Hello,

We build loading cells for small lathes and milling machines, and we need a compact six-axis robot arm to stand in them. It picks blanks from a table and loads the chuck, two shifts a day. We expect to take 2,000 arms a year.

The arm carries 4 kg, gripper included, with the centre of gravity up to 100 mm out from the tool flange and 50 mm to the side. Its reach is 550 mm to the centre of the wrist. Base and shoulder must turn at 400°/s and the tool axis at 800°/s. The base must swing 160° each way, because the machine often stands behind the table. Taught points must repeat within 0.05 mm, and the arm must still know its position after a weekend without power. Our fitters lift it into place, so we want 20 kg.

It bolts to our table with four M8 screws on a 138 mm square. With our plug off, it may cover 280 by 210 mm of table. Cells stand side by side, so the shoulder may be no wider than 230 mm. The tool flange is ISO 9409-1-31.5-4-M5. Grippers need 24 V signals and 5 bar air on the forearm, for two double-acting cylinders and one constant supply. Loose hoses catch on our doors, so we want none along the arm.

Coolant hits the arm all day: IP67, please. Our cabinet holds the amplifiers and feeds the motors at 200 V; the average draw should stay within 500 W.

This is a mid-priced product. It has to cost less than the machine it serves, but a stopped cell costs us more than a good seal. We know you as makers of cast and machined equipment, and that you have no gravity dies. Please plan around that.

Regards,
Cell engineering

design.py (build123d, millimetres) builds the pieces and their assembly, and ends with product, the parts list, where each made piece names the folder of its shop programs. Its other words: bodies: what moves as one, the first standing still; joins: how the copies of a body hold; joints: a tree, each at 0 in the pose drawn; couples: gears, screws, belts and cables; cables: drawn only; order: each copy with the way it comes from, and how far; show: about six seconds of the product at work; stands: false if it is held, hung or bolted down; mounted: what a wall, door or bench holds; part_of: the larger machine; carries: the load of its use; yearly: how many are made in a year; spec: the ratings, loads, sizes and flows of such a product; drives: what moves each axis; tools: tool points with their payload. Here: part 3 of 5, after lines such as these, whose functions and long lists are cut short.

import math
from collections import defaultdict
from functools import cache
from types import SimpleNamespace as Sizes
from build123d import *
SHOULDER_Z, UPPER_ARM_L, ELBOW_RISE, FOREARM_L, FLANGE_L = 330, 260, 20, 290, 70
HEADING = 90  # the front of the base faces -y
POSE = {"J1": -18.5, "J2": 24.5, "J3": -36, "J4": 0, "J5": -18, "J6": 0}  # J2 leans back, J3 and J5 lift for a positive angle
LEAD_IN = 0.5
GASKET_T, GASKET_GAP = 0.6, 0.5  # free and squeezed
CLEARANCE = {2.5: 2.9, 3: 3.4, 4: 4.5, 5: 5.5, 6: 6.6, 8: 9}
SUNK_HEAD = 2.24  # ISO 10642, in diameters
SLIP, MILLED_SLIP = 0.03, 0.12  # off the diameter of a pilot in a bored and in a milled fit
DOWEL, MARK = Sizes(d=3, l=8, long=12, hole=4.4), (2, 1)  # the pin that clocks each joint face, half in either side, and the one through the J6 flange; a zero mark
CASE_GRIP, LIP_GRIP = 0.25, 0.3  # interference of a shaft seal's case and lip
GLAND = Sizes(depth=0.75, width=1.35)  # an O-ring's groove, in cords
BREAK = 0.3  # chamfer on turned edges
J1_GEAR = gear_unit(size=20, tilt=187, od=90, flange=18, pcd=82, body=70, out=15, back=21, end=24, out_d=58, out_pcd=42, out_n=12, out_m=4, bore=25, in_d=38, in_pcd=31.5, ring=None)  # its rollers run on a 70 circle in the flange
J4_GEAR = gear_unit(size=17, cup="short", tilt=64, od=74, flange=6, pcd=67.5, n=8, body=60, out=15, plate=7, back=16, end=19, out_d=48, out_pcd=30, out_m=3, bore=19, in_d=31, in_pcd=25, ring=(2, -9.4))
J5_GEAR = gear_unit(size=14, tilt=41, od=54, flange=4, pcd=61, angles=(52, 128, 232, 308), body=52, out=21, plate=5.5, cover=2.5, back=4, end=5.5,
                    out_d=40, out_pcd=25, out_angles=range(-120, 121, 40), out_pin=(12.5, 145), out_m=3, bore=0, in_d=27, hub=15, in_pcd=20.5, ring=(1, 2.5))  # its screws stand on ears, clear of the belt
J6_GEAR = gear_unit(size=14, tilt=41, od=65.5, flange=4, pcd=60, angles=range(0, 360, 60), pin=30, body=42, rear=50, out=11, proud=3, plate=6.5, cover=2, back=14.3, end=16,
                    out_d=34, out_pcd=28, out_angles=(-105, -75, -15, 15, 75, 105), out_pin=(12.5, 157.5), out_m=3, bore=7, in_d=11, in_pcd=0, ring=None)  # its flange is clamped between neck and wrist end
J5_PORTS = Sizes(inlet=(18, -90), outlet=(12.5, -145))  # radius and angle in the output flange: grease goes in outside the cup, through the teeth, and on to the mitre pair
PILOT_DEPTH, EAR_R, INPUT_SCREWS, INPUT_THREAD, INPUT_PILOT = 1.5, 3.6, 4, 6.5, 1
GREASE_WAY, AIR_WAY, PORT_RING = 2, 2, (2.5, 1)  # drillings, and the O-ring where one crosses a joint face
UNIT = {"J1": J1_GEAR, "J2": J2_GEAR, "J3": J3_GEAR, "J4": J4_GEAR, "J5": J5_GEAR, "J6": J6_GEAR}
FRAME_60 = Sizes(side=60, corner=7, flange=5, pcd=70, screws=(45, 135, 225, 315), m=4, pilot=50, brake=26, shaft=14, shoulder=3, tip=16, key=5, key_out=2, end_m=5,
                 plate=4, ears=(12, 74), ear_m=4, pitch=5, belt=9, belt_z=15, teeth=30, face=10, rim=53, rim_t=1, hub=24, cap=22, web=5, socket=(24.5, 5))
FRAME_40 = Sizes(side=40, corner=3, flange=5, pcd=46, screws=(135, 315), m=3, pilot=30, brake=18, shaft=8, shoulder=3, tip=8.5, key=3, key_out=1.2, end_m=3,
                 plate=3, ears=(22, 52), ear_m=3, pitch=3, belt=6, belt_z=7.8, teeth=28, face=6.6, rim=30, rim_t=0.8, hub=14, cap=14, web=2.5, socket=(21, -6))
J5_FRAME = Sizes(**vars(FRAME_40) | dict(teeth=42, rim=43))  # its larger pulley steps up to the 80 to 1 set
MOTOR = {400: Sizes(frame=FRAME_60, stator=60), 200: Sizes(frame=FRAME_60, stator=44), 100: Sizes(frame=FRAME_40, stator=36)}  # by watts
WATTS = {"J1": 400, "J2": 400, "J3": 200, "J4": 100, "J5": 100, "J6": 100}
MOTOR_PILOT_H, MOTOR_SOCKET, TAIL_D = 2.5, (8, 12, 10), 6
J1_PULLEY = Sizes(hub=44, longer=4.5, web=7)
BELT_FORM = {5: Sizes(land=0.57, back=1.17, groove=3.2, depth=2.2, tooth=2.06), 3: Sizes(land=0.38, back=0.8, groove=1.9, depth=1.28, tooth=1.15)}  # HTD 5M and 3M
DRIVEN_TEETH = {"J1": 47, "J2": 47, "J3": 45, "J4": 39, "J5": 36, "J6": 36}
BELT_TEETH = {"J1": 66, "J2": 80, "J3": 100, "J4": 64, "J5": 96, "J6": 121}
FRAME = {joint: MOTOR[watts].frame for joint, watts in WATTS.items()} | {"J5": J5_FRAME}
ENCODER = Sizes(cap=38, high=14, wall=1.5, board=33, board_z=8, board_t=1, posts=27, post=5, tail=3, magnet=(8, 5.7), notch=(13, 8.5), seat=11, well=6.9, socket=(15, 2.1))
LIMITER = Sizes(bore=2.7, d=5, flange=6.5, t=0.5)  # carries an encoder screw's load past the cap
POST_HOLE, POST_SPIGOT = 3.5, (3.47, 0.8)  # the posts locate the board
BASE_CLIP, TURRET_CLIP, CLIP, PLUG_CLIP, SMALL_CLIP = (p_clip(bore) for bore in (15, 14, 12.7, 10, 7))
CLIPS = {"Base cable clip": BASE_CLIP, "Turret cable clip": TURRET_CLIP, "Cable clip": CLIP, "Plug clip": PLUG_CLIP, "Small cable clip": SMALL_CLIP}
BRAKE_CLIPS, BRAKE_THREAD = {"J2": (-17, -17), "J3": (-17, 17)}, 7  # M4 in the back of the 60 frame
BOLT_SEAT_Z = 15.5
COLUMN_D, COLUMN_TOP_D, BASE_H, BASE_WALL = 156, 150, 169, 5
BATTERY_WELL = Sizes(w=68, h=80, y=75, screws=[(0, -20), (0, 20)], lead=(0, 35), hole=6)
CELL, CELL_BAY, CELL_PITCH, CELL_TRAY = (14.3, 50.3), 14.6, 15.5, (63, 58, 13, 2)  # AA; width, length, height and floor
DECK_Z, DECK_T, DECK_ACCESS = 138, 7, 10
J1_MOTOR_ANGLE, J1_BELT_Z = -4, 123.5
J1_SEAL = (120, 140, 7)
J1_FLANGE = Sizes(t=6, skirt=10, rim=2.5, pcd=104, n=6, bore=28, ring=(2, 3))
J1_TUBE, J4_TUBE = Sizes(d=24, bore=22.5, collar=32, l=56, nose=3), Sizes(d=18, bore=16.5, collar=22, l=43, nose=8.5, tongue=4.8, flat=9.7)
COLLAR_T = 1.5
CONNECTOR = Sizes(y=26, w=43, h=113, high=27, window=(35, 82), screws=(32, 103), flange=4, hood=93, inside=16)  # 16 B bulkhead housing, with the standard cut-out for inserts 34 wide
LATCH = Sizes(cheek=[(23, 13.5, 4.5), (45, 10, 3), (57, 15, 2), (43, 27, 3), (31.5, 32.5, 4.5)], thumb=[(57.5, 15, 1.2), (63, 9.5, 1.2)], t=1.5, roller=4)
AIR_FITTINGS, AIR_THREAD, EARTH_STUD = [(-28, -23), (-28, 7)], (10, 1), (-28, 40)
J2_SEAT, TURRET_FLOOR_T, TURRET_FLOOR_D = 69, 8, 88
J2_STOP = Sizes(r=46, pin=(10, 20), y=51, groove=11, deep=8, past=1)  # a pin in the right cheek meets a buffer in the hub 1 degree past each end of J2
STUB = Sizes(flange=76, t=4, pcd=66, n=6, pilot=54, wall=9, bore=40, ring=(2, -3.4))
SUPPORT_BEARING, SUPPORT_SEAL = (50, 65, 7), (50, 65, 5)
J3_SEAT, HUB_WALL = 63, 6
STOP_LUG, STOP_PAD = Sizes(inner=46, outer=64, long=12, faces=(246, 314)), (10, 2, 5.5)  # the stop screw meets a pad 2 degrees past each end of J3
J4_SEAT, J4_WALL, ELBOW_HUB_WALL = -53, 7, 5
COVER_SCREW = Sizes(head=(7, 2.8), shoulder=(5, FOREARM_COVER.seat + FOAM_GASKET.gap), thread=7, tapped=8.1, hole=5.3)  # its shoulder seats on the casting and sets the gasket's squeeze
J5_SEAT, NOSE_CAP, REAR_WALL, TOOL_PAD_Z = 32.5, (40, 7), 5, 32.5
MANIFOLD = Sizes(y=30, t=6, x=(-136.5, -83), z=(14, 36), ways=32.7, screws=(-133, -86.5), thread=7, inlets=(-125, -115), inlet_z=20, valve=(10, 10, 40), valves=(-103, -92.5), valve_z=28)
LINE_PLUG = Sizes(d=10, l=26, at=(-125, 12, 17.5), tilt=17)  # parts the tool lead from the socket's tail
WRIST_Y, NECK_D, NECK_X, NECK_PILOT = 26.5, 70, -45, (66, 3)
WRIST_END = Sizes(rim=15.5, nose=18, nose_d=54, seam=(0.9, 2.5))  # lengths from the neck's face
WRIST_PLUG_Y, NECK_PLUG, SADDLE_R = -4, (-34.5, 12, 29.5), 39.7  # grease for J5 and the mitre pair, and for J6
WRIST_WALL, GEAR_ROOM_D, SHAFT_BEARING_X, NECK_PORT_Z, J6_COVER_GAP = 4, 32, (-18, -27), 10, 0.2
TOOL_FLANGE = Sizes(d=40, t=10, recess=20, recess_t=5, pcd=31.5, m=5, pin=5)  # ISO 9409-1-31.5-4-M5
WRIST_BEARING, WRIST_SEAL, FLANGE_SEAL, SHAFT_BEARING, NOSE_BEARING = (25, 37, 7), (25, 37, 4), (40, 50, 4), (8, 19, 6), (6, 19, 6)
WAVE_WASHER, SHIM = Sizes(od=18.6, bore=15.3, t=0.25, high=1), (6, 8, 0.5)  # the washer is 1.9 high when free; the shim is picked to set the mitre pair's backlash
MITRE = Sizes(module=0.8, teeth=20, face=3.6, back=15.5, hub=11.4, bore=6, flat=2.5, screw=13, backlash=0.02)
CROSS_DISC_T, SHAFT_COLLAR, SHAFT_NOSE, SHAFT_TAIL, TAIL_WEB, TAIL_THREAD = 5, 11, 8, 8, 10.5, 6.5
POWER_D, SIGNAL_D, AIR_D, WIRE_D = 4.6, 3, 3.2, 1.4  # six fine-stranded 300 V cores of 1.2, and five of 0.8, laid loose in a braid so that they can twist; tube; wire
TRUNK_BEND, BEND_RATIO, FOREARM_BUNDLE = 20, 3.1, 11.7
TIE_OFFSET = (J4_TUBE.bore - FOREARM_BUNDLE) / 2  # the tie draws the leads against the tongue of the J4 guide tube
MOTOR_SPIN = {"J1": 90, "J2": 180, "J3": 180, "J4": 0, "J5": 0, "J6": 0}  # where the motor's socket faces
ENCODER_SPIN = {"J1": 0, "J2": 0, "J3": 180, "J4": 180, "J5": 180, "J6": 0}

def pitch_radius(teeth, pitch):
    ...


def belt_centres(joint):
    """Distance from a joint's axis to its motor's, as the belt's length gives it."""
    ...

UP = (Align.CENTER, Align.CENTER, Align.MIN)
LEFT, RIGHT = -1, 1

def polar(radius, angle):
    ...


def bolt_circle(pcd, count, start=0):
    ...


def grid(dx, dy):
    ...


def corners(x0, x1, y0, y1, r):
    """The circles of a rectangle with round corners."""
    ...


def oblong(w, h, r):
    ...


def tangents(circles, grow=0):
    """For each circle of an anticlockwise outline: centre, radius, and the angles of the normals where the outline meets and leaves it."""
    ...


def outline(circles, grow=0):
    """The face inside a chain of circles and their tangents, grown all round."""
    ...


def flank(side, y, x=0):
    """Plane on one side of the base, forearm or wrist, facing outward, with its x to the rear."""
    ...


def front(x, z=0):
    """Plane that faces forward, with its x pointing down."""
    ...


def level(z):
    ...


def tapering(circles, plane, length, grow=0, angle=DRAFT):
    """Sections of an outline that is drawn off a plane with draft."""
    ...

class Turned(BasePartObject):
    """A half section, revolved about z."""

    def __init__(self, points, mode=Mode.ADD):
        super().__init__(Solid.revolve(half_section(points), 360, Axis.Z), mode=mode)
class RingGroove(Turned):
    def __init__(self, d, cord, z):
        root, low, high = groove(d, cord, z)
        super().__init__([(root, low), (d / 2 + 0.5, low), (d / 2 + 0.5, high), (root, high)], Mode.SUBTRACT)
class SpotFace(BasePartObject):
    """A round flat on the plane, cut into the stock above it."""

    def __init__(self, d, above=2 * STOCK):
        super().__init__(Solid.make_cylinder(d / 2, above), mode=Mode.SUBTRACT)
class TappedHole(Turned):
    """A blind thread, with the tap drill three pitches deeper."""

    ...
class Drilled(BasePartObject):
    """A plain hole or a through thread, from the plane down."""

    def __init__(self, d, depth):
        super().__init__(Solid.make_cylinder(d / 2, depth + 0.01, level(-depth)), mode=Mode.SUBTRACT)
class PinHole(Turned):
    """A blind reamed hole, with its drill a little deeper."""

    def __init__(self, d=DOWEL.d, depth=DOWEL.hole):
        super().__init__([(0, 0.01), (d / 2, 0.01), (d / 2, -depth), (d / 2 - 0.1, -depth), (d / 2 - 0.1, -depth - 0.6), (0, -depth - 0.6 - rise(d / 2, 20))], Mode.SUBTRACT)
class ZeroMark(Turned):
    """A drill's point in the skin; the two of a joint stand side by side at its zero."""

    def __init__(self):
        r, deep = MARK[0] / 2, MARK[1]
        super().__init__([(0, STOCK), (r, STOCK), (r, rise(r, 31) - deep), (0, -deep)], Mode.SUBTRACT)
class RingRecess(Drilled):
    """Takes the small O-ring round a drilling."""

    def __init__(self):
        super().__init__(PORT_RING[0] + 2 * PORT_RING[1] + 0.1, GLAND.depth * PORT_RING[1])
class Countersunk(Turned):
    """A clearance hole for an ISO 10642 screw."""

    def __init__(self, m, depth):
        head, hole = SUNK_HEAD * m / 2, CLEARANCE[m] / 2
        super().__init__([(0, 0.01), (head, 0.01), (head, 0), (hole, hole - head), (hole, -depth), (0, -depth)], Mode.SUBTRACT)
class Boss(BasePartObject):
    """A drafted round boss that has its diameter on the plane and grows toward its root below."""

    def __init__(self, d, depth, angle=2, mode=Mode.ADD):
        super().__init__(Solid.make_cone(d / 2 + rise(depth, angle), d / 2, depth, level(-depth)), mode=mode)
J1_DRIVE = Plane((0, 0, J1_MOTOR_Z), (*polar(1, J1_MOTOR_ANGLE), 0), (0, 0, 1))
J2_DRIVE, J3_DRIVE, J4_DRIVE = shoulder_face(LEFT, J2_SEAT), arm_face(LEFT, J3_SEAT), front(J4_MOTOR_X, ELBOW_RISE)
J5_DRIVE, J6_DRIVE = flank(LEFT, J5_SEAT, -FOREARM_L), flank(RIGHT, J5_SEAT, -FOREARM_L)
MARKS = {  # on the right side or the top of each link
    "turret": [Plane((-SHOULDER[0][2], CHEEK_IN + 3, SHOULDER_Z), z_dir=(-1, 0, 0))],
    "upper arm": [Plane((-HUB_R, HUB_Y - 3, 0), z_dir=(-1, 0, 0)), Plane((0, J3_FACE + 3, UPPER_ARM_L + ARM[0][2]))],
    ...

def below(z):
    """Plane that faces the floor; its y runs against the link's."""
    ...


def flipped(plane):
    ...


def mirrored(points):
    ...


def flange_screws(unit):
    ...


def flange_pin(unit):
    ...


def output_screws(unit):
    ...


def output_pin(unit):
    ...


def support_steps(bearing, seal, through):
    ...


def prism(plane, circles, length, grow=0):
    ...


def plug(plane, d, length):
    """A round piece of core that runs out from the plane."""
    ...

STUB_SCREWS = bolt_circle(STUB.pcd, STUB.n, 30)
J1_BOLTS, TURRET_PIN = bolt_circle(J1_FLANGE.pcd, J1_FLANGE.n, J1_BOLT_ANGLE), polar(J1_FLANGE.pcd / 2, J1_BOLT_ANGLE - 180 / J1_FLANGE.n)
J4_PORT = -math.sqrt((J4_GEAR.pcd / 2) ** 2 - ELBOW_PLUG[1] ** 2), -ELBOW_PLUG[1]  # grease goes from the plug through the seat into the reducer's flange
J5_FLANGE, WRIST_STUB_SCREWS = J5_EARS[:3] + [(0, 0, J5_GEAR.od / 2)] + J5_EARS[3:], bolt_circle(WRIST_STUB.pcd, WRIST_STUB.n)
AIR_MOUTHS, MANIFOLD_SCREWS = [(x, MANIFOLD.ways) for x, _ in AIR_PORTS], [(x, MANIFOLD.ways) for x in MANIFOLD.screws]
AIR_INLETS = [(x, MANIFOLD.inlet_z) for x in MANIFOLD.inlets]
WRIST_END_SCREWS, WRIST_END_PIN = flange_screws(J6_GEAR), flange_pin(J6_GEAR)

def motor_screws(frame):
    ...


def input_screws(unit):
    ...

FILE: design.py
WRIST_END_SECTION = [  # z = 0 on the neck's face
    (FLANGE_SEAL[1] / 2, WRIST_END.nose, BREAK), (FLANGE_SEAL[1] / 2, WRIST_END.nose - FLANGE_SEAL[2]), (J6_GEAR.body / 2 + 1.5, WRIST_END.nose - FLANGE_SEAL[2]),
    (J6_GEAR.body / 2, WRIST_END.nose - FLANGE_SEAL[2] - 1.5), (J6_GEAR.body / 2, J6_GEAR.flange, LEAD_IN), (NECK_PILOT[0] / 2, J6_GEAR.flange),
    (NECK_PILOT[0] / 2, -NECK_PILOT[1], BREAK), (NECK_D / 2, -NECK_PILOT[1], BREAK), (NECK_D / 2, WRIST_END.rim, 1),
    (WRIST_END.nose_d / 2, WRIST_END.rim), (WRIST_END.nose_d / 2, WRIST_END.nose, LEAD_IN)]


def make_wrist_end():
    with BuildPart() as end:
        Turned(WRIST_END_SECTION)
        with Locations(*WRIST_END_SCREWS):
            Hole(CLEARANCE[3] / 2)
        RingGroove(NECK_D, *WRIST_END.seam)
        with Locations(below(J6_GEAR.flange)), Locations(*mirrored([WRIST_END_PIN])):
            PinHole()
        with Locations(*MARKS["wrist end"]):
            ZeroMark()
    return end.part


FLANGE_SKIRT, FLANGE_BORES, FLANGE_THREAD, PIN_DEPTH = 2.5, (6, 3.5), 5.5, 6
FLANGE_TRACK = (-FLANGE_SKIRT, 2)  # hard from and to, under the seal's lip; the tool's threads and pin hole stay soft
TOOL_FLANGE_SECTION = [  # z = 0 on the reducer's output; the face is ISO 9409-1-31.5-4-M5
    (0, 0), (J6_GEAR.out_d / 2, 0), (J6_GEAR.out_d / 2, -FLANGE_SKIRT, BREAK), ((TOOL_FLANGE.d - SLIP) / 2, -FLANGE_SKIRT, LEAD_IN), ((TOOL_FLANGE.d - SLIP) / 2, TOOL_FLANGE.t, LEAD_IN),
    (TOOL_FLANGE.recess / 2, TOOL_FLANGE.t, BREAK), (TOOL_FLANGE.recess / 2, TOOL_FLANGE.t - TOOL_FLANGE.recess_t), (0, TOOL_FLANGE.t - TOOL_FLANGE.recess_t)]
TOOL_THREADS, TOOL_PIN = bolt_circle(TOOL_FLANGE.pcd, 4, 45), polar(TOOL_FLANGE.pcd / 2, 180)


def make_tool_flange():
    with BuildPart() as flange:
        Turned(TOOL_FLANGE_SECTION)
        with Locations(level(TOOL_FLANGE.t)):
            with Locations(*output_screws(J6_GEAR)):
                CounterBoreHole(CLEARANCE[3] / 2, FLANGE_BORES[0] / 2, FLANGE_BORES[1], TOOL_FLANGE.t + 0.1)
            with Locations(*TOOL_THREADS):
                TappedHole(TOOL_FLANGE.m, FLANGE_THREAD)
            with Locations(TOOL_PIN):
                PinHole(TOOL_FLANGE.pin, PIN_DEPTH)
        with Locations(below(0)), Locations(*mirrored([output_pin(J6_GEAR)])):
            PinHole()
    return flange.part


def tube_section(tube):
    """Keeps the harness off the fast shaft of a hollow reducer and the edge of the link's hole; z = 0 on the reducer's output."""
    top, low = COLLAR_T + tube.nose, COLLAR_T - tube.l
    return [(tube.bore / 2, top, BREAK), (tube.bore / 2, low), (tube.d / 2, low, BREAK), (tube.d / 2, 0), (tube.collar / 2, 0), (tube.collar / 2, COLLAR_T, BREAK), (tube.d / 2, COLLAR_T), (tube.d / 2, top)]


def make_j1_guide_tube():
    with BuildPart() as guide:
        Turned(tube_section(J1_TUBE))
    return guide.part


TONGUE_Z = COLLAR_T + J4_TUBE.nose - J4_TUBE.tongue


def make_j4_guide_tube():
    """The harness is tied to its tongue, so that it twists in the tube and not at the plugs."""
    with BuildPart() as guide:
        Turned(tube_section(J4_TUBE))
        with Locations((0, 0, TONGUE_Z), (-J4_TUBE.flat, 0, 0)):
            Box(J4_TUBE.collar, J4_TUBE.collar, J4_TUBE.tongue, align=(Align.MAX, Align.CENTER, Align.MIN), mode=Mode.SUBTRACT)
    return guide.part


# ======== Pulleys


def tip_radius(teeth, pitch):
    return pitch_radius(teeth, pitch) - BELT_FORM[pitch].land


def grooves(teeth, pitch, low, high):
    """The HTD grooves of a pulley, one of them on -x."""
    form = BELT_FORM[pitch]
    with BuildPart() as cutters:
        with BuildSketch(level(low)):
            with PolarLocations(tip_radius(teeth, pitch) - form.depth + form.groove, teeth, 180):
                SlotOverall(2 * form.groove, form.groove)
        extrude(amount=high - low)
    return cutters.part


def teeth_span(frame):
    return frame.belt_z - frame.face / 2, frame.belt_z + frame.face / 2


def motor_pulley_section(frame):
    """z = 0 on the motor's flange."""
    (low, high), tip = teeth_span(frame), tip_radius(frame.teeth, frame.pitch)
    return [(frame.shaft / 2, frame.tip + 0.5), (frame.shaft / 2, frame.shoulder, BREAK), (frame.hub / 2, frame.shoulder, BREAK), (frame.hub / 2, low - frame.rim_t), (frame.rim / 2, low - frame.rim_t),
            (frame.rim / 2, low, BREAK), (tip, low), (tip, high), (frame.cap / 2, high, BREAK), (frame.cap / 2, frame.tip + 0.5)]


def keyway_depth(frame):
    return frame.shaft / 2 + frame.key_out + 0.2


def motor_pulley(frame):
    with BuildPart() as pulley:
        Turned(motor_pulley_section(frame))
        add(grooves(frame.teeth, frame.pitch, *teeth_span(frame)), mode=Mode.SUBTRACT)
        Box(keyway_depth(frame), frame.key, 2 * frame.belt_z + frame.face, align=(Align.MIN, Align.CENTER, Align.MIN), mode=Mode.SUBTRACT)
    return pulley.part


@cache
def make_large_motor_pulley():
    return motor_pulley(FRAME_60)


@cache
def make_small_motor_pulley():
    return motor_pulley(FRAME_40)


def make_j5_motor_pulley():
    return motor_pulley(J5_FRAME)


def cap_top(frame):
    return teeth_span(frame)[1] + 0.1 + frame.rim_t


def pulley_cap_section(frame):
    """The pulley's second flange, which the shaft's end screw draws down; z = 0 on the motor's flange."""
    top, hole, head, boss = cap_top(frame), CLEARANCE[frame.end_m] / 2, SUNK_HEAD * frame.end_m / 2, frame.cap / 2 - 0.05
    return [(head, top), (hole, top - head + hole), (hole, frame.tip + 0.5), (boss, frame.tip + 0.5, BREAK), (boss, top - frame.rim_t), (frame.rim / 2, top - frame.rim_t, BREAK), (frame.rim / 2, top)]


def pulley_cap(frame):
    with BuildPart() as cap:
        Turned(pulley_cap_section(frame))
    return cap.part


@cache
def make_large_pulley_cap():
    return pulley_cap(FRAME_60)


@cache
def make_small_pulley_cap():
    return pulley_cap(FRAME_40)


def make_j5_pulley_cap():
    return pulley_cap(J5_FRAME)


def pulley_web(joint):
    return J1_PULLEY.web if joint == "J1" else FRAME[joint].web


def pulley_bore(joint):
    return UNIT[joint].bore or UNIT[joint].in_pcd - 6.5


def driven_span(joint):
    low = (J1_PULLEY.longer if joint == "J1" else 0) - INPUT_PILOT
    return low, low + FRAME[joint].face


def input_pulley_section(joint):
    """z = 0 on the end of the reducer's input, on which it is piloted."""
    unit, frame, (low, high) = UNIT[joint], FRAME[joint], driven_span(joint)
    tip = tip_radius(DRIVEN_TEETH[joint], frame.pitch)
    dish = max(round(tip - BELT_FORM[frame.pitch].depth - 3.5), unit.in_pcd / 2 + 3.1)
    hub = [(J1_PULLEY.hub / 2, -INPUT_PILOT, BREAK), (J1_PULLEY.hub / 2, low)] if joint == "J1" else []
    return [(pulley_bore(joint) / 2, pulley_web(joint), BREAK), (pulley_bore(joint) / 2, 0), (unit.in_d / 2, 0), (unit.in_d / 2, -INPUT_PILOT, BREAK), *hub, (tip, low), (tip, high), (dish, high, BREAK), (dish, pulley_web(joint))]


def input_pulley(joint):
    with BuildPart() as pulley:
        Turned(input_pulley_section(joint))
        add(grooves(DRIVEN_TEETH[joint], FRAME[joint].pitch, *driven_span(joint)), mode=Mode.SUBTRACT)
        with Locations(level(pulley_web(joint))), Locations(*input_screws(UNIT[joint])):
            Drilled(CLEARANCE[3], pulley_web(joint))
    return pulley.part


def make_j1_pulley():
    return input_pulley("J1")


def make_j2_pulley():
    return input_pulley("J2")


def make_j3_pulley():
    return input_pulley("J3")


def make_j4_pulley():
    return input_pulley("J4")


@cache
def make_wrist_pulley():
    """For J5 and J6."""
    return input_pulley("J5")


# ======== Encoder: z = 0 on the back of the brake, z away from the motor

ENCODER_POSTS = [(-ENCODER.posts / 2, 0), (ENCODER.posts / 2, 0)]
LEDGE_T, LEDGE_HOLE = ENCODER.seat - ENCODER.board_z - ENCODER.board_t, LIMITER.d + 0.2


@cache
def make_encoder_board():
    with BuildPart() as board:
        Cylinder(ENCODER.board / 2, ENCODER.board_t, align=UP)
        with Locations(*ENCODER_POSTS):
            Hole(POST_HOLE / 2)
    return board.part


@cache
def encoder_cap_room():
    e, ledge = ENCODER, ENCODER.board_z + ENCODER.board_t
    with BuildPart() as room:
        with Locations(level(e.high - e.wall)):
            Boss(e.cap - 2 * e.wall - 0.4, e.high - e.wall, 1)
        for x, _ in ENCODER_POSTS:
            loft(tapering([(x, 0, e.well / 2 + 1.3), (x * 1.5, 0, e.well / 2 + 1.4)], level(ledge), e.high, angle=-1), ruled=True, mode=Mode.SUBTRACT)
        with BuildSketch(Plane.XZ.offset(e.board / 2 - 2)):  # notch for the lead
            Trapezoid(*e.notch, 87, align=(Align.CENTER, Align.MIN))
        extrude(amount=6)
    return room.part


@cache
def encoder_cap_outer():
    with BuildPart() as outer:
        with Locations(level(ENCODER.high)):
            Boss(ENCODER.cap - 0.5, ENCODER.high, 1)
        fillet(outer.edges().sort_by(Axis.Z)[-1], 1.5)
        with Locations(below(ENCODER.seat)), Locations(*ENCODER_POSTS):
            Boss(ENCODER.well, ENCODER.high, 1, Mode.SUBTRACT)
    return outer.part


@cache
def make_encoder_cap():
    with BuildPart() as cap:
        add(encoder_cap_outer())
        add(encoder_cap_room(), mode=Mode.SUBTRACT)
        with Locations(level(ENCODER.seat)), Locations(*ENCODER_POSTS):
            Drilled(LEDGE_HOLE, LEDGE_T + 1)
    return cap.part


# ======== Bought parts

HEAD = {2.5: (4.5, 2.5, 2), 3: (5.5, 3, 2.5), 4: (7, 4, 3), 5: (8.5, 5, 4), 6: (10, 6, 5), 8: (13, 8, 6)}  # ISO 4762: across, high, key
BUTTON_HEAD = {3: (5.7, 1.65, 2), 4: (7.6, 2.2, 2.5), 5: (9.5, 2.75, 3)}  # ISO 7380
SUNK_KEY, SET_KEY = {3: 2, 4: 2.5, 5: 3}, 1.5
WASHER = {3: (3.2, 7, 0.5), 4: (4.3, 9, 0.8), 8: (8.4, 16, 1.6)}  # ISO 7089
SEALING_RING = {5: (5.2, 9, 1), 10: (10.2, 14, 1)}  # DIN 7603 form A


def socket_screw(section, top, key):
    with BuildPart() as screw:
        Turned(section)
        with BuildSketch(level(top)):
            RegularPolygon(key / 2, 6, major_radius=False)
        extrude(amount=-0.55 * key, mode=Mode.SUBTRACT)
    return screw.part


def shank(m, length):
    return [(0, -length), (m / 2, -length, 0.12 * m)]


@cache
def make_cap_screw(m, length):
    d, high, key = HEAD[m]
    return socket_screw(shank(m, length) + [(m / 2, 0), (d / 2, 0), (d / 2, high, 0.1 * high), (0, high)], high, key)


ANCHOR_L = BOLT_SEAT_Z + WASHER[8][2]  # M8 x 30 without the end that is in the table


def make_anchor_bolt():
    return make_cap_screw(8, ANCHOR_L)


@cache
def make_button_screw(m, length):
    d, high, key = BUTTON_HEAD[m]
    return socket_screw(shank(m, length) + [(m / 2, 0), (d / 2, 0), (d / 2, 0.15 * high), (0.42 * d, 0.6 * high), (0.25 * d, high), (0, high)], high, key)


@cache
def make_sunk_screw(m, length):
    head = SUNK_HEAD * m / 2
    return socket_screw(shank(m, length) + [(m / 2, m / 2 - head), (head, 0), (0, 0)], 0, SUNK_KEY[m])


@cache
def make_set_screw(m, length):
    return socket_screw(shank(m, length) + [(m / 2, 0), (0, 0)], 0, SET_KEY)


@cache
def make_cover_screw():
    (head, high), (d, long) = COVER_SCREW.head, COVER_SCREW.shoulder
    return socket_screw(shank(4, long + COVER_SCREW.thread) + [(2, -long), (d / 2, -long), (d / 2, 0), (head / 2, 0), (head / 2, high, LEAD_IN), (0, high)], high, 3)


@cache
def make_dowel(d, length):
    with BuildPart() as pin:
        Turned([(0, 0), (d / 2, 0, d / 10), (d / 2, length, d / 10), (0, length)])
    return pin.part


def wavy_edge(d):
    wave = (WAVE_WASHER.high - WAVE_WASHER.t) / 2
    return Edge.make_spline([(*polar(d / 2, angle), wave + polar(wave, 3 * angle)[0]) for angle in range(0, 360, 10)], periodic=True)


@cache
def make_wave_washer():
    with BuildPart() as washer:
        extrude(Face.make_surface_from_curves(wavy_edge(WAVE_WASHER.bore), wavy_edge(WAVE_WASHER.od)), WAVE_WASHER.t, dir=(0, 0, 1))
    return washer.part


@cache
def make_ring(bore, outside, high):
    with BuildPart() as ring:
        Cylinder(outside / 2, high, align=UP)
        Hole(bore / 2)
    return ring.part


@cache
def make_o_ring(bore, cord):
    with BuildPart() as ring:
        Torus((bore + cord) / 2, cord / 2)
    return ring.part


@cache
def make_outer_ring(bore, outside, width):
    """With its row of balls, as one ring."""
    inside = bore + 0.36 * (outside - bore)
    with BuildPart() as ring:
        Turned([(inside / 2, 0), (outside / 2, 0, BREAK), (outside / 2, width, BREAK), (inside / 2, width)])
        with Locations(level(width / 2)):
            Torus((bore + outside) / 4, (outside - bore) / 7)
    return ring.part


@cache
def make_inner_ring(bore, outside, width):
    rim = bore + 0.32 * (outside - bore)
    with BuildPart() as ring:
        Turned([(bore / 2, 0, BREAK), (rim / 2, 0), (rim / 2, width), (bore / 2, width, BREAK)])
        with Locations(level(width / 2)):
            Torus((bore + outside) / 4, (outside - bore) / 7 + 2 * SLIP, mode=Mode.SUBTRACT)
    return ring.part


@cache
def make_lip_seal(shaft, bore, width):
    """The air side lies on z = 0."""
    case = [(0.93, 0), (1, 0.1), (1, 0.9), (0.93, 1), (0.76, 1), (0.72, 0.28)]
    lip = [(0.3, 0.28), (0.36, 0.88), (0.23, 0.95), (0, 0.72), (0.2, 0.28), (0.22, 0)]
    with BuildPart() as seal:
        Turned([(shaft / 2 + a * (bore + CASE_GRIP - shaft) / 2, b * width) for a, b in case] + [((shaft - LIP_GRIP) / 2 + a * width, b * width) for a, b in lip])
    return seal.part


def make_nose_cap():
    r, high = (NOSE_CAP[0] + CASE_GRIP) / 2, NOSE_CAP[1]
    with BuildPart() as cap:
        Turned([(0, 0), (r, 0, BREAK), (r, -high, LEAD_IN), (r - 1.5, -high), (r - 1.5, -1.5), (0, -1.5)])
    return cap.part


def cup_radius(unit):
    return 1.27 * unit.size


def output_thread(unit):
    return unit.plate - 0.5


def cam_span(unit):
    low = unit.cover + 0.5 - unit.back
    return low, low + 0.35 * unit.size


def make_reducer_housing(unit):
    """Circular spline, crossed roller bearing, and back cover with the input's rear bearing; z = 0 on the flange, z toward the output."""
    body, rear, rim, cup = (unit.body - SLIP) / 2, (unit.rear - SLIP) / 2, unit.out_d / 2 + 0.2, cup_radius(unit) + 0.5
    face, step, journal = unit.out - unit.proud, unit.out - unit.plate - 0.3, unit.in_d / 2 + SLIP
    with BuildPart() as housing:
        with BuildSketch():
            if unit is J5_GEAR:
                add(outline(J5_FLANGE))
            else:
                Circle(unit.od / 2)
            Circle(cup + 1, mode=Mode.SUBTRACT)
        extrude(amount=-unit.flange)
        Turned([(journal, -unit.back), (rear, -unit.back), (rear, -unit.flange), (body, -unit.flange), (body, face, LEAD_IN), (rim, face), (rim, step), (cup, step), (cup, unit.cover - unit.back), (journal, unit.cover - unit.back)])
        if unit.ring:
            RingGroove(unit.body, *unit.ring)
        with Locations(*flange_screws(unit)):
            Hole(CLEARANCE[3] / 2)
        with Locations(flange_pin(unit)):
            Drilled(DOWEL.d + SLIP, unit.flange + 0.4)
        if unit is J4_GEAR:
            with Locations(below(-unit.flange)), Locations(*mirrored([J4_PORT])):
                RingRecess()
                Drilled(GREASE_WAY, unit.flange / 2 + 1)
            add(plug(Plane((*J4_PORT, -unit.flange / 2), z_dir=-Vector(J4_PORT)), GREASE_WAY - 0.2, unit.pcd / 2 - cup + 0.3), mode=Mode.SUBTRACT)
        if unit is J6_GEAR:  # its spigot holds the bevel shaft's bearing
            Turned([(SHAFT_BEARING[1] / 2 - 1.5, -unit.end), (SHAFT_BEARING[1] / 2 - 0.1, -unit.end), (SHAFT_BEARING[1] / 2 - 0.1, -unit.back), (SHAFT_BEARING[1] / 2 - 1.5, -unit.back)])
            with Locations(below(-unit.back)), Locations((-NECK_PORT_Z, NECK_PLUG[1])):
                Drilled(GREASE_WAY + 1, unit.cover)
    return housing.part


def make_flexspline(unit):
    """With the output flange, which holds the input's front bearing."""
    cup, rim, floor, mouth = cup_radius(unit), (unit.out_d - SLIP) / 2, unit.out - unit.plate, cam_span(unit)[0]
    with BuildPart() as output:
        Turned([(unit.bore / 2, unit.out), (rim, unit.out, BREAK), (rim, floor), (min(rim, cup), floor), (min(rim, cup), floor - 0.6), (cup, floor - 0.6), (cup, mouth),
                (cup - 0.6, mouth), (cup - 0.6, floor - 1.2), (unit.bore / 2, floor - 1.2)])
        if unit.in_pcd:
            Turned([(unit.hub / 2 + SLIP, floor), (unit.hub / 2 + 3, floor), (unit.hub / 2 + 3, floor - 5), (unit.hub / 2 + SLIP, floor - 5)])
        with Locations(level(unit.out)):
            with Locations(*output_screws(unit)):
                Drilled(unit.out_m, output_thread(unit))
            with Locations(output_pin(unit)):
                Drilled(DOWEL.d + SLIP, DOWEL.hole)
            if unit is J5_GEAR:
                for port, depth in ((J5_PORTS.inlet, unit.plate), (J5_PORTS.outlet, unit.plate + 1.5)):
                    with Locations(polar(*port)):
                        Drilled(GREASE_WAY, depth)
    return output.part


def make_wave_generator(unit):
    end, hub, cam, (low, high), nose = (unit.in_d - SLIP) / 2, (unit.hub - SLIP) / 2, cup_radius(unit) - 0.7, cam_span(unit), unit.out - unit.plate - 1.5
    with BuildPart() as generator:
        if unit.in_pcd:
            Turned([(unit.bore / 2, -unit.end), (end, -unit.end, BREAK), (end, low), (cam, low), (cam, high), (hub, high), (hub, nose), (unit.bore / 2, nose)])
            with Locations(below(-unit.end)), Locations(*input_screws(unit)):
                Drilled(3, INPUT_THREAD)
        else:
            Turned([(CLEARANCE[3] / 2, -unit.end), (hub, -unit.end, BREAK), (hub, low), (cam, low), (cam, high), (hub, high), (hub, TAIL_WEB - unit.end), (CLEARANCE[3] / 2, TAIL_WEB - unit.end)])
            with BuildSketch(level(-unit.end)):
                Circle(MITRE.bore / 2)
                split(bisect_by=Plane.YZ.offset(MITRE.flat + SLIP), keep=Keep.BOTTOM)
            extrude(amount=SHAFT_TAIL + 0.5, mode=Mode.SUBTRACT)
    return generator.part


def motor_body(frame):
    with BuildSketch() as section:
        Circle(frame.side / 2)
        Rectangle(frame.side - 2, frame.side - 2, mode=Mode.INTERSECT)
    return section.sketch


def rotor_core(motor):
    """Radius and ends of the magnets."""
    return motor.frame.side / 4, -2 * motor.frame.flange, 4 - motor.stator


@cache
def make_stator(watts):
    """z = 0 on the flange, z along the shaft."""
    frame, (r, top, low) = MOTOR[watts].frame, rotor_core(MOTOR[watts])
    with BuildPart() as stator:
        extrude(motor_body(frame), -MOTOR[watts].stator)
        with BuildSketch():
            RectangleRounded(frame.side, frame.side, frame.corner)
        extrude(amount=-frame.flange)
        Cylinder((frame.pilot - SLIP) / 2, MOTOR_PILOT_H, align=UP)
        Hole(frame.shaft / 2 + 1.6)
        with Locations(level(top + 0.5)):
            Drilled(2 * r + 1, top - low + 1)
        with Locations(*motor_screws(frame)):
            Drilled(frame.m, frame.flange)
    return stator.part


def end_thread(frame):
    return 2 * frame.end_m


@cache
def make_rotor(watts):
    frame, (r, top, low) = MOTOR[watts].frame, rotor_core(MOTOR[watts])
    shaft, tail = (frame.shaft - 0.01) / 2, -MOTOR[watts].stator - frame.brake - ENCODER.tail
    with BuildPart() as rotor:
        Turned([(0, frame.tip), (shaft, frame.tip, LEAD_IN), (shaft, frame.shoulder), (shaft + 1.5, frame.shoulder), (shaft + 1.5, top), (r, top), (r, low), (TAIL_D / 2, low), (TAIL_D / 2, tail), (0, tail)])
        with Locations(level(frame.shoulder + 0.5)):
            Box(frame.shaft / 2 + frame.key_out, frame.key - SLIP, frame.tip - frame.shoulder - 1, align=(Align.MIN, Align.CENTER, Align.MIN))
        with Locations(level(frame.tip)):
            Drilled(frame.end_m, end_thread(frame))
    return rotor.part


POST_TOP = ENCODER.board_z + POST_SPIGOT[1]


@cache
def make_brake(watts):
    """With the motor's keyed socket and the encoder's posts; z = 0 on its back."""
    frame = MOTOR[watts].frame
    with BuildPart() as brake:
        extrude(motor_body(frame), -frame.brake)
        with Locations((frame.socket[0], 0, frame.socket[1])):
            Box(*MOTOR_SOCKET)
        Hole(TAIL_D / 2 + 0.2)
        with Locations(*ENCODER_POSTS):
            Cylinder(ENCODER.post / 2, ENCODER.board_z, align=UP)
            Cylinder(POST_SPIGOT[0] / 2, POST_TOP, align=UP)
        with Locations(level(POST_TOP)), Locations(*ENCODER_POSTS):
            Drilled(2.5, POST_TOP + 1)
        if frame is FRAME_60:
            with Locations(*BRAKE_CLIPS.values()):
                Drilled(4, BRAKE_THREAD)
    return brake.part


@cache
def make_compression_limiter():
    """z = 0 under its flange."""
    bore, body, flange = LIMITER.bore / 2, LIMITER.d / 2, LIMITER.flange / 2
    with BuildPart() as limiter:
        Turned([(bore, -LEDGE_T), (body, -LEDGE_T), (body, 0), (flange, 0), (flange, LIMITER.t), (bore, LIMITER.t)])
    return limiter.part


@cache
def make_encoder_magnet():
    """Magnetised across, in a cup that goes over the shaft's tail."""
    (d, top), bore = ENCODER.magnet, (TAIL_D + SLIP) / 2
    with BuildPart() as magnet:
        Turned([(0, ENCODER.tail), (bore, ENCODER.tail), (bore, 0.5), (d / 2, 0.5), (d / 2, top, BREAK), (0, top)])
    return magnet.part


def make_belt(joint):
    """In place round the joint's pulley, at the origin, and the motor's, on +x."""
    frame, centres = FRAME[joint], belt_centres(joint)
    form = BELT_FORM[frame.pitch]
    pulleys = [(0, 0, pitch_radius(DRIVEN_TEETH[joint], frame.pitch)), (centres, 0, pitch_radius(frame.teeth, frame.pitch))]
    (_, big, _, leave), (far, small, meet, last) = tangents(pulleys)
    run = (far + polar(small, meet) - polar(big, leave)).length
    wraps = math.radians(leave % 360 - 180) * big, math.radians(last - meet) / 2 * small

    def on_belt(s, inward):
        """The point s along the loop from -x, inward of the pitch line."""
        if s < 0 or s > wraps[0] + run + wraps[1]:
            x, y = on_belt(-s if s < 0 else 2 * (wraps[0] + run + wraps[1]) - s, inward)
            return x, -y
        if s < wraps[0]:
            return polar(big - inward, 180 + math.degrees(s / big))
        if s < wraps[0] + run:
            return tuple(Vector(polar(big - inward, leave)) + Vector(polar(s - wraps[0], leave + 90)))[:2]
        return tuple(far + polar(small - inward, meet + math.degrees((s - wraps[0] - run) / small)))[:2]

    half = 0.45 * form.groove
    teeth = [[on_belt(k * frame.pitch + u, form.land + depth) for u, depth in ((-half, 0), (0, form.tooth), (half, 0))] for k in range(BELT_TEETH[joint])]
    inside = Wire([edge for tooth, after in zip(teeth, teeth[1:] + teeth[:1]) for edge in (Edge.make_three_point_arc(*tooth), Edge.make_line(tooth[2], after[0]))])
    with BuildPart() as belt:
        extrude(Face(outline(pulleys, form.back).outer_wire(), [inside]), frame.belt / 2, both=True)
    return belt.part


@cache
def make_mitre_gear():
    """The cone's apex is the origin; a tooth and the set screw lie on +x."""
    m, radius = MITRE.module, MITRE.module * MITRE.teeth / 2
    cone, slant = radius * math.sqrt(2), math.sqrt(0.5)
    toe, tip, root = 1 - MITRE.face / cone, m * slant, 1.25 * m * slant
    base = cone * math.cos(math.radians(20))

    def involute(r):
        angle = math.acos(min(base / r, 1))
        return math.tan(angle) - angle

    def gap_side(height):
        r = cone + height
        angle = (math.pi * m / 4 + MITRE.backlash / 2) / cone + involute(r) - involute(cone)
        return r * math.sin(angle), r * math.cos(angle) - cone

    side = [gap_side(m * share) for share in (-1.25, -0.6, 0, 0.55, 1.1)]
    gap = [Vector(radius + v * slant, u, radius - v * slant) for u, v in side + [(-u, v) for u, v in side[::-1]]]
    cutter = Solid.make_loft([Wire.make_polygon([p * share for p in gap]) for share in (toe - 0.05, 1.05)], ruled=True)
    with BuildPart() as gear:
        Turned([(MITRE.bore / 2, (radius + 2 * root) * toe), ((radius - 2 * root) * toe, (radius + 2 * root) * toe), ((radius + tip) * toe, (radius - tip) * toe), (radius + tip, radius - tip),
                (MITRE.hub / 2, 2 * radius - MITRE.hub / 2), (MITRE.hub / 2, MITRE.back), (MITRE.bore / 2, MITRE.back)])
        add([cutter.rotate(Axis.Z, (k + 0.5) * 360 / MITRE.teeth) for k in range(MITRE.teeth)], mode=Mode.SUBTRACT)
        with Locations(Plane((MITRE.hub / 2, 0, MITRE.screw), z_dir=(1, 0, 0))):
            Drilled(3, MITRE.hub / 2)
    return gear.part


def make_base_connector():
    """Bulkhead housing with its insert and two latches; z = 0 on the rear plate."""
    c = CONNECTOR
    with BuildPart() as housing:
        extrude(outline(oblong(c.w, c.h, 4)), c.flange)
        extrude(outline(oblong(c.w - 2 * LATCH.t, c.hood, 4)), c.high)
        extrude(outline(oblong(c.window[0] - 1, c.window[1] - 1, 2)), -c.inside)
        add(prism(level(c.high), oblong(c.w - 9, c.hood - 5, 2), -8), mode=Mode.SUBTRACT)
        for spin in (0, 180):
            across_hood = Plane(Rot(0, 0, spin) * Plane.YZ.offset(-c.w / 2).location)
            add(prism(across_hood, LATCH.thumb, c.w))
            for cheek_x, roller_x in ((0, 0), (c.w - LATCH.t, c.w - LATCH.t - LATCH.roller)):
                add(prism(across_hood.offset(cheek_x), LATCH.cheek, LATCH.t))
                add(plug(Plane(across_hood.from_local_coords((*LATCH.cheek[-1][:2], roller_x)), z_dir=across_hood.z_dir), 2 * LATCH.roller, LATCH.t + LATCH.roller))
        with GridLocations(*c.screws, 2, 2):
            Hole(CLEARANCE[4] / 2)
    return housing.part


AIR_FITTING = Sizes(hex=14, body=11.5, high=16, inside=9, tube=6)


@cache
def make_air_fitting():
    a = AIR_FITTING
    with BuildPart() as fitting:
        Turned([(1, -a.inside), (AIR_THREAD[0] / 2, -a.inside, LEAD_IN), (AIR_THREAD[0] / 2, 0), (a.body / 2, 0), (a.body / 2, a.high, 1), (a.tube / 2, a.high), (a.tube / 2, 2), (1, 2)])
        with BuildSketch():
            RegularPolygon(a.hex / 2, 6, major_radius=False)
            Circle(a.tube / 2, mode=Mode.SUBTRACT)
        extrude(amount=5)
    return fitting.part


def make_earth_tag():
    with BuildPart() as tag:
        with BuildSketch():
            Circle(4)
            with Locations((6, 0)):
                Rectangle(12, 3.6)
            Circle(WASHER[4][0] / 2, mode=Mode.SUBTRACT)
        extrude(amount=WASHER[4][2])
        with Locations((9.5, 0, 1.8)):
            Box(5, 3.6, 3.6)
    return tag.part


TOOL_SOCKET = Sizes(flange=22, neck=16, hex=18, high=12, shell=15, below=20, thread=(16, 1, 6), nut=(19, 2.5))

def make_tool_socket():
    """12 poles, with an angled back shell and its dust cap on; z = 0 on the tool plate."""
    t = TOOL_SOCKET
    with BuildPart() as socket:
        Turned([(0, -t.below), (t.shell / 2, -t.below, 1), (t.shell / 2, -t.thread[2]), (t.thread[0] / 2, -t.thread[2]), (t.thread[0] / 2, 0), (t.flange / 2, 0), (t.flange / 2, 2.5, LEAD_IN),
                (t.neck / 2, 2.5), (t.neck / 2, t.high - 0.5), (0, t.high - 0.5)])
        with BuildSketch(level(t.high)):
            RegularPolygon(t.hex / 2, 6, major_radius=False)
            Circle(t.hex / 2 + 1, mode=Mode.INTERSECT)
        extrude(amount=-7)
    return socket.part


def make_line_plug():
    """Plug and jack, latched together; z = 0 on their seam."""
    r, half = LINE_PLUG.d / 2, LINE_PLUG.l / 2
    with BuildPart() as pair:
        Turned([(0, -half), (r, -half, 1), (r, half, 1), (0, half)])
    return pair.part


def make_socket_nut():
    with BuildPart() as nut:
        with BuildSketch():
            RegularPolygon(TOOL_SOCKET.nut[0] / 2, 6, major_radius=False)
            Circle(TOOL_SOCKET.thread[0] / 2, mode=Mode.SUBTRACT)
        extrude(amount=TOOL_SOCKET.nut[1])
    return nut.part


TUBE_FITTING, INLET_THREAD = Sizes(d=7, high=13.5, thread=3, grip=12, bore=2), 4.5


@cache
def make_tube_fitting():
    """Its collet holds the tube and its O-ring seals it; z = 0 on its gasket."""
    f = TUBE_FITTING
    with BuildPart() as fitting:
        Turned([(f.bore / 2, -f.thread), (5 / 2, -f.thread, LEAD_IN), (5 / 2, 0), (f.d / 2, 0), (f.d / 2, f.high, LEAD_IN), (AIR_D / 2, f.high), (AIR_D / 2, f.high - f.grip), (f.bore / 2, f.high - f.grip)])
    return fitting.part


def make_manifold():
    """z = 0 on its face against the casting. The supply runs straight on to the first port; the ways through the valves are not drawn"""
    m, supply = MANIFOLD, MANIFOLD.inlets[0]
    with BuildPart() as manifold:
        extrude(outline(corners(*m.x, *m.z, 3)), m.t)
        with Locations(*MANIFOLD_SCREWS):
            Hole(CLEARANCE[3] / 2)
        with Locations(below(0)):
            with Locations(*mirrored(AIR_MOUTHS)):
                RingRecess()
                Drilled(AIR_WAY, m.t - 1.5)
            with Locations(*mirrored(AIR_INLETS)):
                Drilled(5, INLET_THREAD)
        add(plug(Plane((supply, m.inlet_z, INLET_THREAD - 0.6), z_dir=(0, 1, 0)), AIR_WAY + 0.2, m.ways - m.inlet_z), mode=Mode.SUBTRACT)
    return manifold.part


@cache
def make_valve():
    """Stands on the manifold with its coil down."""
    wide, high, long = MANIFOLD.valve
    with BuildPart() as valve:
        Box(wide, long, high, align=(Align.CENTER, Align.MAX, Align.MAX))
        fillet(valve.edges().filter_by(Axis.Y).group_by(Axis.Z)[0], 1.5)
    return valve.part


CELL_ROW = [(k - 1.5) * CELL_PITCH for k in range(4)]
CELL_Z = CELL_TRAY[3] + CELL[0] / 2


def make_cell_holder():
    with BuildPart() as holder:
        Box(*CELL_TRAY[:3], align=UP)
        with Locations(*[(x, 0, CELL_Z) for x in CELL_ROW]):
            Cylinder(CELL_BAY / 2, CELL[1], rotation=(90, 0, 0), mode=Mode.SUBTRACT)
            Box(CELL[0] - 1, CELL[1], CELL[0], align=UP, mode=Mode.SUBTRACT)
        with Locations(level(CELL_TRAY[3])), Locations(*BATTERY_WELL.screws):
            SpotFace(SUNK_HEAD * 3 + 0.3, CELL_TRAY[2])
            Countersunk(3, CELL_TRAY[3])
    return holder.part


@cache
def make_cell():
    r, long = CELL[0] / 2, CELL[1]
    with BuildPart() as cell:
        Turned([(0, 0), (r, 0, BREAK), (r, long - 1, BREAK), (2.7, long - 1), (2.7, long), (0, long)])
    return cell.part


def make_cell_grommet():
    r = (BATTERY_WELL.hole + CASE_GRIP) / 2
    with BuildPart() as grommet:
        Turned([(1.8, 1, BREAK), (1.8, -BASE_WALL - 1, BREAK), (r, -BASE_WALL - 1, LEAD_IN), (r, 0), (r + 1, 0), (r + 1, 1, BREAK)])
    return grommet.part


@cache
def make_cable_clip(name):
    """Band and lining as one. The screw is at the origin; the harness runs along x."""
    c = CLIPS[name]
    with BuildPart() as clip:
        with BuildSketch(Plane.YZ), Locations((-c.reach, c.rise)):
            Circle(c.rise)
        extrude(amount=c.w / 2, both=True)
        Box(c.w, c.reach, c.foot, align=(Align.CENTER, Align.MAX, Align.MIN))
        Cylinder(c.w / 2, c.foot, align=UP)
        Hole(CLEARANCE[4] / 2)
        with Locations(Plane((0, -c.reach, c.rise), z_dir=(1, 0, 0))):
            Hole(c.bore / 2)
    return clip.part


TIE = Sizes(w=2.5, t=1, head=(3.6, 5, 4.7))


def make_cable_tie():
    """Drawn round the tongue of the J4 guide tube on +x, and round the leads on -x."""
    r, bundle = J4_TUBE.d / 2, FOREARM_BUNDLE / 2 - TIE_OFFSET - 0.2
    with BuildPart() as tie:
        with BuildSketch():
            for grow, mode in ((TIE.t, Mode.ADD), (0, Mode.SUBTRACT)):
                with BuildLine():
                    CenterArc((0, 0), r + grow, -90, 180)
                    ThreePointArc((0, r + grow), (-bundle - grow, 0), (0, -r - grow))
                make_face(mode=mode)
        extrude(amount=TIE.w / 2, both=True)
        with Locations((-bundle - TIE.t / 2, 0)):
            Box(*TIE.head, align=(Align.MAX, Align.CENTER, Align.CENTER))
    return tie.part


@cache
def make_stop_pad():
    with BuildPart() as pad:
        Box(*STOP_PAD)
    return pad.part


@cache
def make_stop_buffer():
    with BuildPart() as buffer:
        Cylinder(J2_STOP.groove / 2 - SLIP, J2_STOP.deep - 0.5, align=UP)
    return buffer.part


# ======== Where every copy sits, and the order in which it goes in

LINKS = ["base", "turret", "upper arm", "elbow", "forearm", "wrist", "flange"]
JOINTS = list(POSE)
OFFSETS = [(0, 0, 0), (0, 0, SHOULDER_Z), (0, 0, UPPER_ARM_L), (0, 0, ELBOW_RISE), (-FOREARM_L, 0, 0), (0, 0, 0)]
AXES = dict(zip(JOINTS, [(0, 0, 1), (0, 1, 0), (0, 1, 0), (1, 0, 0), (0, 1, 0), (1, 0, 0)]))
PARENT, CHILD = dict(zip(JOINTS, LINKS)), dict(zip(JOINTS, LINKS[1:]))
LINK = {"base": Rot(0, 0, HEADING)}
for joint, shift in zip(JOINTS, OFFSETS):
    LINK[CHILD[joint]] = LINK[PARENT[joint]] * Pos(shift) * Rot(*(POSE[joint] * k for k in AXES[joint]))

PLACES, BODIES, JOINS = defaultdict(list), defaultdict(list, base=[]), []


def on(link, plane=Plane.XY):
    return LINK[link] * plane.location


def spot(place, point=(0, 0, 0)):
    return (place * Pos(point)).position


def heading(place, way=(0, 0, 1)):
    return spot(place, way) - place.position


def numbers(vector, digits=3):
    return [round(v, digits) + 0 for v in vector]


def fit(name, body, *places):
    """Adds copies of a piece to a body, and gives their names."""
    copies = [f"{name}-{len(PLACES[name]) + k + 1}" for k in range(len(places))]
    PLACES[name] += places
    BODIES[body] += copies
    return copies


def put(copies, place, travel, way=1):
    """The step that brings copies in along a place's z."""
    return {"put": copies, "from": numbers(heading(place) * way, 5), "travel": travel}


def mount(name, body, place, travel, way=1):
    return put(fit(name, body, place), place, travel, way)


def screws(name, body, place, points, travel):
    return put(fit(name, body, *[place * Pos(*point) for point in points]), place, travel)


def washered(m, length, body, place, points, travel):
    return [screws(f"Washer M{m}", body, place, points, travel), screws(f"Screw M{m}x{length}", body, place * Pos(0, 0, WASHER[m][2]), points, travel)]


def sealed(name, m, body, place, points, travel):
    """Screws, plugs or fittings, each on a sealing ring."""
    return [screws(f"Sealing ring M{m}", body, place, points, travel), screws(name, body, place * Pos(0, 0, SEALING_RING[m][2]), points, travel)]


def o_ring(body, place, d, cord, z, way=1):
    """Stretched over a pilot into its groove."""
    return mount(f"O-ring {d - 2 * GLAND.depth * cord:g}x{cord}", body, place * Pos(0, 0, z), 30, way)


def port_rings(body, face, points):
    """Into the recesses of what lies on a face."""
    return put(fit("O-ring {}x{}".format(*PORT_RING), body, *[face * Pos(*point, GLAND.depth * PORT_RING[1] / 2) for point in points]), face, 10, -1)


def dowel(host, body, face, point, size=(DOWEL.d, DOWEL.l), sunk=DOWEL.l / 2):
    """Pressed into a face of its host."""
    step = screws("Dowel {}x{}".format(*size), body, face * Pos(0, 0, -sunk), [point], 20)
    JOINS.append([step["put"][0], f"{host}-1", "press"])
    return step


def bench(name, steps, place, travel, way=1):
    """A group that is built aside, and then brought in."""
    return [{"group": name, "steps": steps}, put([f"@{name}"], place, travel, way)]


def first(name, body, place):
    return {"put": fit(name, body, place)}


def sized(kind, size):
    return f"{kind} {size[0]}x{size[1]}"


def lip_seal(size, link, housing, mouth, depth):
    """Pressed into a seat until its back lies depth under the mouth."""
    step = mount(sized("Seal", size), link, mouth * Pos(0, 0, size[2] - depth) * Rot(180, 0, 0), 40, -1)
    JOINS.append([step["put"][0], housing, "press"])
    return step


def bearing(size, outer, inner, place, way=1):
    """outer and inner are the (body, copy) that each ring is pressed to; a ring that slides has no copy."""
    rings = [fit(sized(kind, size), body, place)[0] for kind, (body, _) in (("Outer ring", outer), ("Inner ring", inner))]
    JOINS.extend([ring, copy, "press"] for ring, (_, copy) in zip(rings, (outer, inner)) if copy)
    return put(rings, place, 60, way)


DRIVE = dict(zip(JOINTS, [J1_DRIVE, J2_DRIVE, J3_DRIVE, J4_DRIVE, J5_DRIVE, J6_DRIVE]))
DRIVE_LINK = {**PARENT, "J6": "forearm"}
MOTOR_AT = {joint: on(DRIVE_LINK[joint], DRIVE[joint]) * Pos(belt_centres(joint), 0, 0) for joint in JOINTS}
BRAKE_AT = {joint: MOTOR_AT[joint] * Rot(0, 0, MOTOR_SPIN[joint]) * below(-MOTOR[WATTS[joint]].stator - FRAME[joint].brake).location for joint in JOINTS}
ENCODER_AT = {joint: BRAKE_AT[joint] * Rot(0, 0, ENCODER_SPIN[joint]) for joint in JOINTS}
J1_UNIT, J6_UNIT = level(DECK_Z + J1_GEAR.flange), front(NECK_X - J6_GEAR.flange)
UNIT_PLANES = {  # of the housing on the link before the joint, and of the output on the link after it
    "J1": (J1_UNIT, J1_UNIT), "J2": (flipped(J2_DRIVE), flipped(flank(LEFT, J2_SEAT))), "J3": (flipped(J3_DRIVE), flipped(flank(LEFT, J3_SEAT))),
    "J4": (front(J4_SEAT - J4_GEAR.flange, ELBOW_RISE), front(J4_SEAT - J4_GEAR.flange)), "J5": (flipped(J5_DRIVE), flipped(flank(LEFT, J5_SEAT))), "J6": (J6_UNIT, J6_UNIT)}
UNIT_AT = {joint: on(PARENT[joint], UNIT_PLANES[joint][0]) for joint in JOINTS}
OUTPUT_AT = {joint: on(CHILD[joint], UNIT_PLANES[joint][1].offset(UNIT[joint].out)) for joint in JOINTS}
MESH = Rot(0, 0, POSE["J5"] + 180 / MITRE.teeth)
INPUT_AT = UNIT_AT | {"J1": UNIT_AT["J1"] * Rot(0, 0, J1_MOTOR_ANGLE), "J6": UNIT_AT["J6"] * MESH}  # turned so that their teeth mesh
CASTINGS = dict(zip(LINKS, ["Base", "Turret", "Upper arm", "Elbow", "Forearm", "Wrist", "Tool flange"]))
MOTORS, BELTS = {}, defaultdict(dict)


def reducer_parts(joint):
    return (fit(f"{joint} reducer housing", PARENT[joint], UNIT_AT[joint]) + fit(f"{joint} flexspline", CHILD[joint], on(CHILD[joint], UNIT_PLANES[joint][1]))
            + fit(f"{joint} wave generator", f"{joint} input", INPUT_AT[joint]))


def reducer(joint, length, way):
    """The unit comes in from its output side (way 1) or from its input side, and is screwed down from there."""
    unit, place, parts = UNIT[joint], UNIT_AT[joint], reducer_parts(joint)
    seat, heads = (place * Pos(0, 0, -unit.flange), place) if way > 0 else (place * below(0).location, place * below(-unit.flange).location)
    steps = [dowel(CASTINGS[PARENT[joint]], PARENT[joint], seat, flange_pin(unit))]
    if unit.ring:
        rings = [o_ring(PARENT[joint], place, unit.body, *unit.ring, -way)] + ([port_rings(PARENT[joint], seat, [J4_PORT])] if joint == "J4" else [])
        steps += bench(f"{joint} reducer", [{"put": parts}, *rings], place, 80, way)
    else:  # J1 lies wholly behind its lip seal
        steps.append(put(parts, place, 80, way))
    return [*steps, screws(f"Screw M3x{length}", PARENT[joint], heads, flange_screws(unit), 60)]


def output_dowel(joint):
    return dowel("J1 flange" if joint == "J1" else CASTINGS[CHILD[joint]], CHILD[joint], OUTPUT_AT[joint] * below(0).location, *mirrored([output_pin(UNIT[joint])]))


def output_bolts(joint, wall, length, travel):
    return screws(f"Screw M{UNIT[joint].out_m}x{length}", CHILD[joint], OUTPUT_AT[joint] * Pos(0, 0, wall), output_screws(UNIT[joint]), travel)


def driven_pulley(joint, name, length, travel):
    body, place = (f"{joint} input", INPUT_AT[joint] * below(-UNIT[joint].end).location) if joint != "J6" else ("cross shaft", on("forearm", J6_DRIVE.offset(J5_GEAR.end)))
    step = mount(name, body, place, travel)
    BELTS[joint]["driven"] = step["put"][0]
    return [step, screws(f"Screw M3x{length}", body, place * Pos(0, 0, pulley_web(joint)), input_screws(UNIT["J5" if joint == "J6" else joint]), travel)]


def motor(joint, travel):
    """The motor gets encoder, plate, pulley and belt on the bench. As it is hung, the belt slides onto the joint's pulley, which has no flange; then it is tensioned."""
    link, rotor, frame, watts, place, tail = DRIVE_LINK[joint], f"{joint} rotor", FRAME[joint], WATTS[joint], MOTOR_AT[joint], ENCODER_AT[joint]
    size = "Large" if frame is FRAME_60 else "Small"
    wheel = joint if frame is J5_FRAME else size
    turned = place * Rot(0, 0, BELT_TEETH[joint] % 2 * 180 / frame.teeth)
    MOTORS[joint] = fit(f"Stator {watts} W", link, place * Rot(0, 0, MOTOR_SPIN[joint])) + fit(f"Rotor {watts} W", rotor, turned)
    magnet, pulley, belt = mount("Encoder magnet", rotor, tail, 20), mount(f"{wheel} motor pulley", rotor, turned, 30), mount(f"{joint} belt", link, on(link, DRIVE[joint].offset(frame.belt_z)), 30)
    JOINS.append([magnet["put"][0], MOTORS[joint][1], "glue"])
    steps = [{"put": MOTORS[joint] + fit(f"Brake {watts} W", link, BRAKE_AT[joint])}, magnet,
             mount("Encoder board", link, tail * below(ENCODER.board_z + ENCODER.board_t).location, 20, -1), mount("Encoder cap", link, tail, 25),
             *[screws(name, link, tail * Pos(0, 0, ENCODER.seat + z), ENCODER_POSTS, 25) for name, z in (("Compression limiter", 0), ("Screw M2.5x8", LIMITER.t))],
             mount(f"{size} motor plate", link, place, 30), screws("Screw M4x8" if frame is FRAME_60 else "Sunk screw M3x8", link, place * Pos(0, 0, frame.plate), motor_screws(frame), 35),
             pulley, belt, mount(f"{wheel} pulley cap", rotor, turned, 20),
             mount("Sunk screw M5x12" if frame is FRAME_60 else "Sunk screw M3x8", rotor, turned * Pos(0, 0, cap_top(frame)), 20)]
    hung = joint in ("J1", "J4")  # these two hang behind their pads
    heads = place * (below(0).location if hung else Pos(0, 0, frame.plate))
    BELTS[joint].update(driver=pulley["put"][0], belt=belt["put"][0])
    return [*bench(f"{joint} motor", steps, place, travel, -1 if hung else 1), *washered(frame.ear_m, 10 if frame is FRAME_60 else 8, link, heads, grid(*frame.ears), travel)]


def hub(joint, face, seal):
    """A link with the seal and dowel of its reducer, and the bearing and seal of its support."""
    link = CHILD[joint]
    left, right, casting = on(link, flank(LEFT, face)), on(link, flank(RIGHT, face)), f"{CASTINGS[link]}-1"
    size, outer = (WRIST_BEARING, WRIST_SEAL) if link == "wrist" else (SUPPORT_BEARING, SUPPORT_SEAL)
    depth = support_steps(size, outer, 0)[0][1]
    return [first(CASTINGS[link], link, LINK[link]), output_dowel(joint), lip_seal(seal, link, casting, left, seal[2] + LEAD_IN),
            bearing(size, (link, casting), (PARENT[joint], None), right * Pos(0, 0, -depth)), lip_seal(outer, link, casting, right, outer[2] + LEAD_IN / 2)]


def stub(link, face):
    place = on(link, face)
    return [*bench(f"{link} stub", [first("Stub", link, place), o_ring(link, place, STUB.pilot, *STUB.ring, -1)], place, 50), screws("Screw M4x12", link, place * Pos(0, 0, STUB.t), STUB_SCREWS, 30)]


def clip_screw(link, place, length=8, travel=40):
    return mount(f"Screw M4x{length}", link, place * Pos(0, 0, CLIP.foot), travel)


def clipped(name, link, place, length=8, travel=40):
    return [mount(name, link, place, travel), clip_screw(link, place, length, travel)]


def sideways(copies, place, lift, aside):
    """The step for copies that come from the side, and then go down on their place."""
    return {"put": copies, "path": [numbers(heading(place) * lift), numbers(heading(place, aside))]}


def brake_clip(joint):
    """Anchors the two leads of a motor on its own back; it comes in through the right cheek, over the encoder's cap."""
    link, (x, y) = DRIVE_LINK[joint], BRAKE_CLIPS[joint]
    place = BRAKE_AT[joint] * Pos(x, y) * Rot(0, 0, 180 * (y > 0))
    step = sideways(fit("Small cable clip", link, place), BRAKE_AT[joint], ENCODER.high + 2, (-x, -y, 0))
    step["path"].append(numbers(heading(place) * 80))
    return [step, clip_screw(link, place, 6, 80)]


def covered(name, link, face, points, seat, screw, kind="cover", gap=GASKET_GAP):
    place = on(link, face)
    steps = [mount(f"{name} gasket", link, place, 40), mount(f"{name} {kind}", link, place * Pos(0, 0, gap), 50)]
    if name == "Forearm":  # its rear end lies behind the upper arm's cheek
        steps = [sideways(step["put"], place, 5.5, (-300, 0, 0)) for step in steps]
    return steps + [screws(screw, link, place * Pos(0, 0, gap + seat), points, 40)]


def mitre_gear(body, place):
    screw = place * Plane((MITRE.flat + 3, 0, MITRE.screw), z_dir=(1, 0, 0)).location
    return [mount("Shim", body, place * Pos(0, 0, MITRE.back), 20, -1), mount("Mitre gear", body, place, 20, -1), mount("Set screw M3x3", body, screw, 20)]


def first_axis():
    output = OUTPUT_AT["J1"]
    flange = [first("J1 flange", "turret", output), o_ring("turret", output, J1_SEAL[0], *J1_FLANGE.ring), output_dowel("J1"), dowel("J1 flange", "turret", output * Pos(0, 0, J1_FLANGE.t), TURRET_PIN)]
    return [first("Base", "base", LINK["base"]), *reducer("J1", 25, 1), lip_seal(J1_SEAL, "base", "Base-1", on("base", level(BASE_H)), J1_SEAL[2]),
            mount("J1 guide tube", "turret", output, 70), *bench("J1 flange", flange, output, 30), output_bolts("J1", J1_FLANGE.t, 12, 30),
            mount("Turret", "turret", LINK["turret"], 40), screws("Screw M5x14", "turret", output * below(-PILOT_DEPTH).location, mirrored(J1_BOLTS), 190),
            *driven_pulley("J1", "J1 pulley", 12, 160), *motor("J1", 150)]
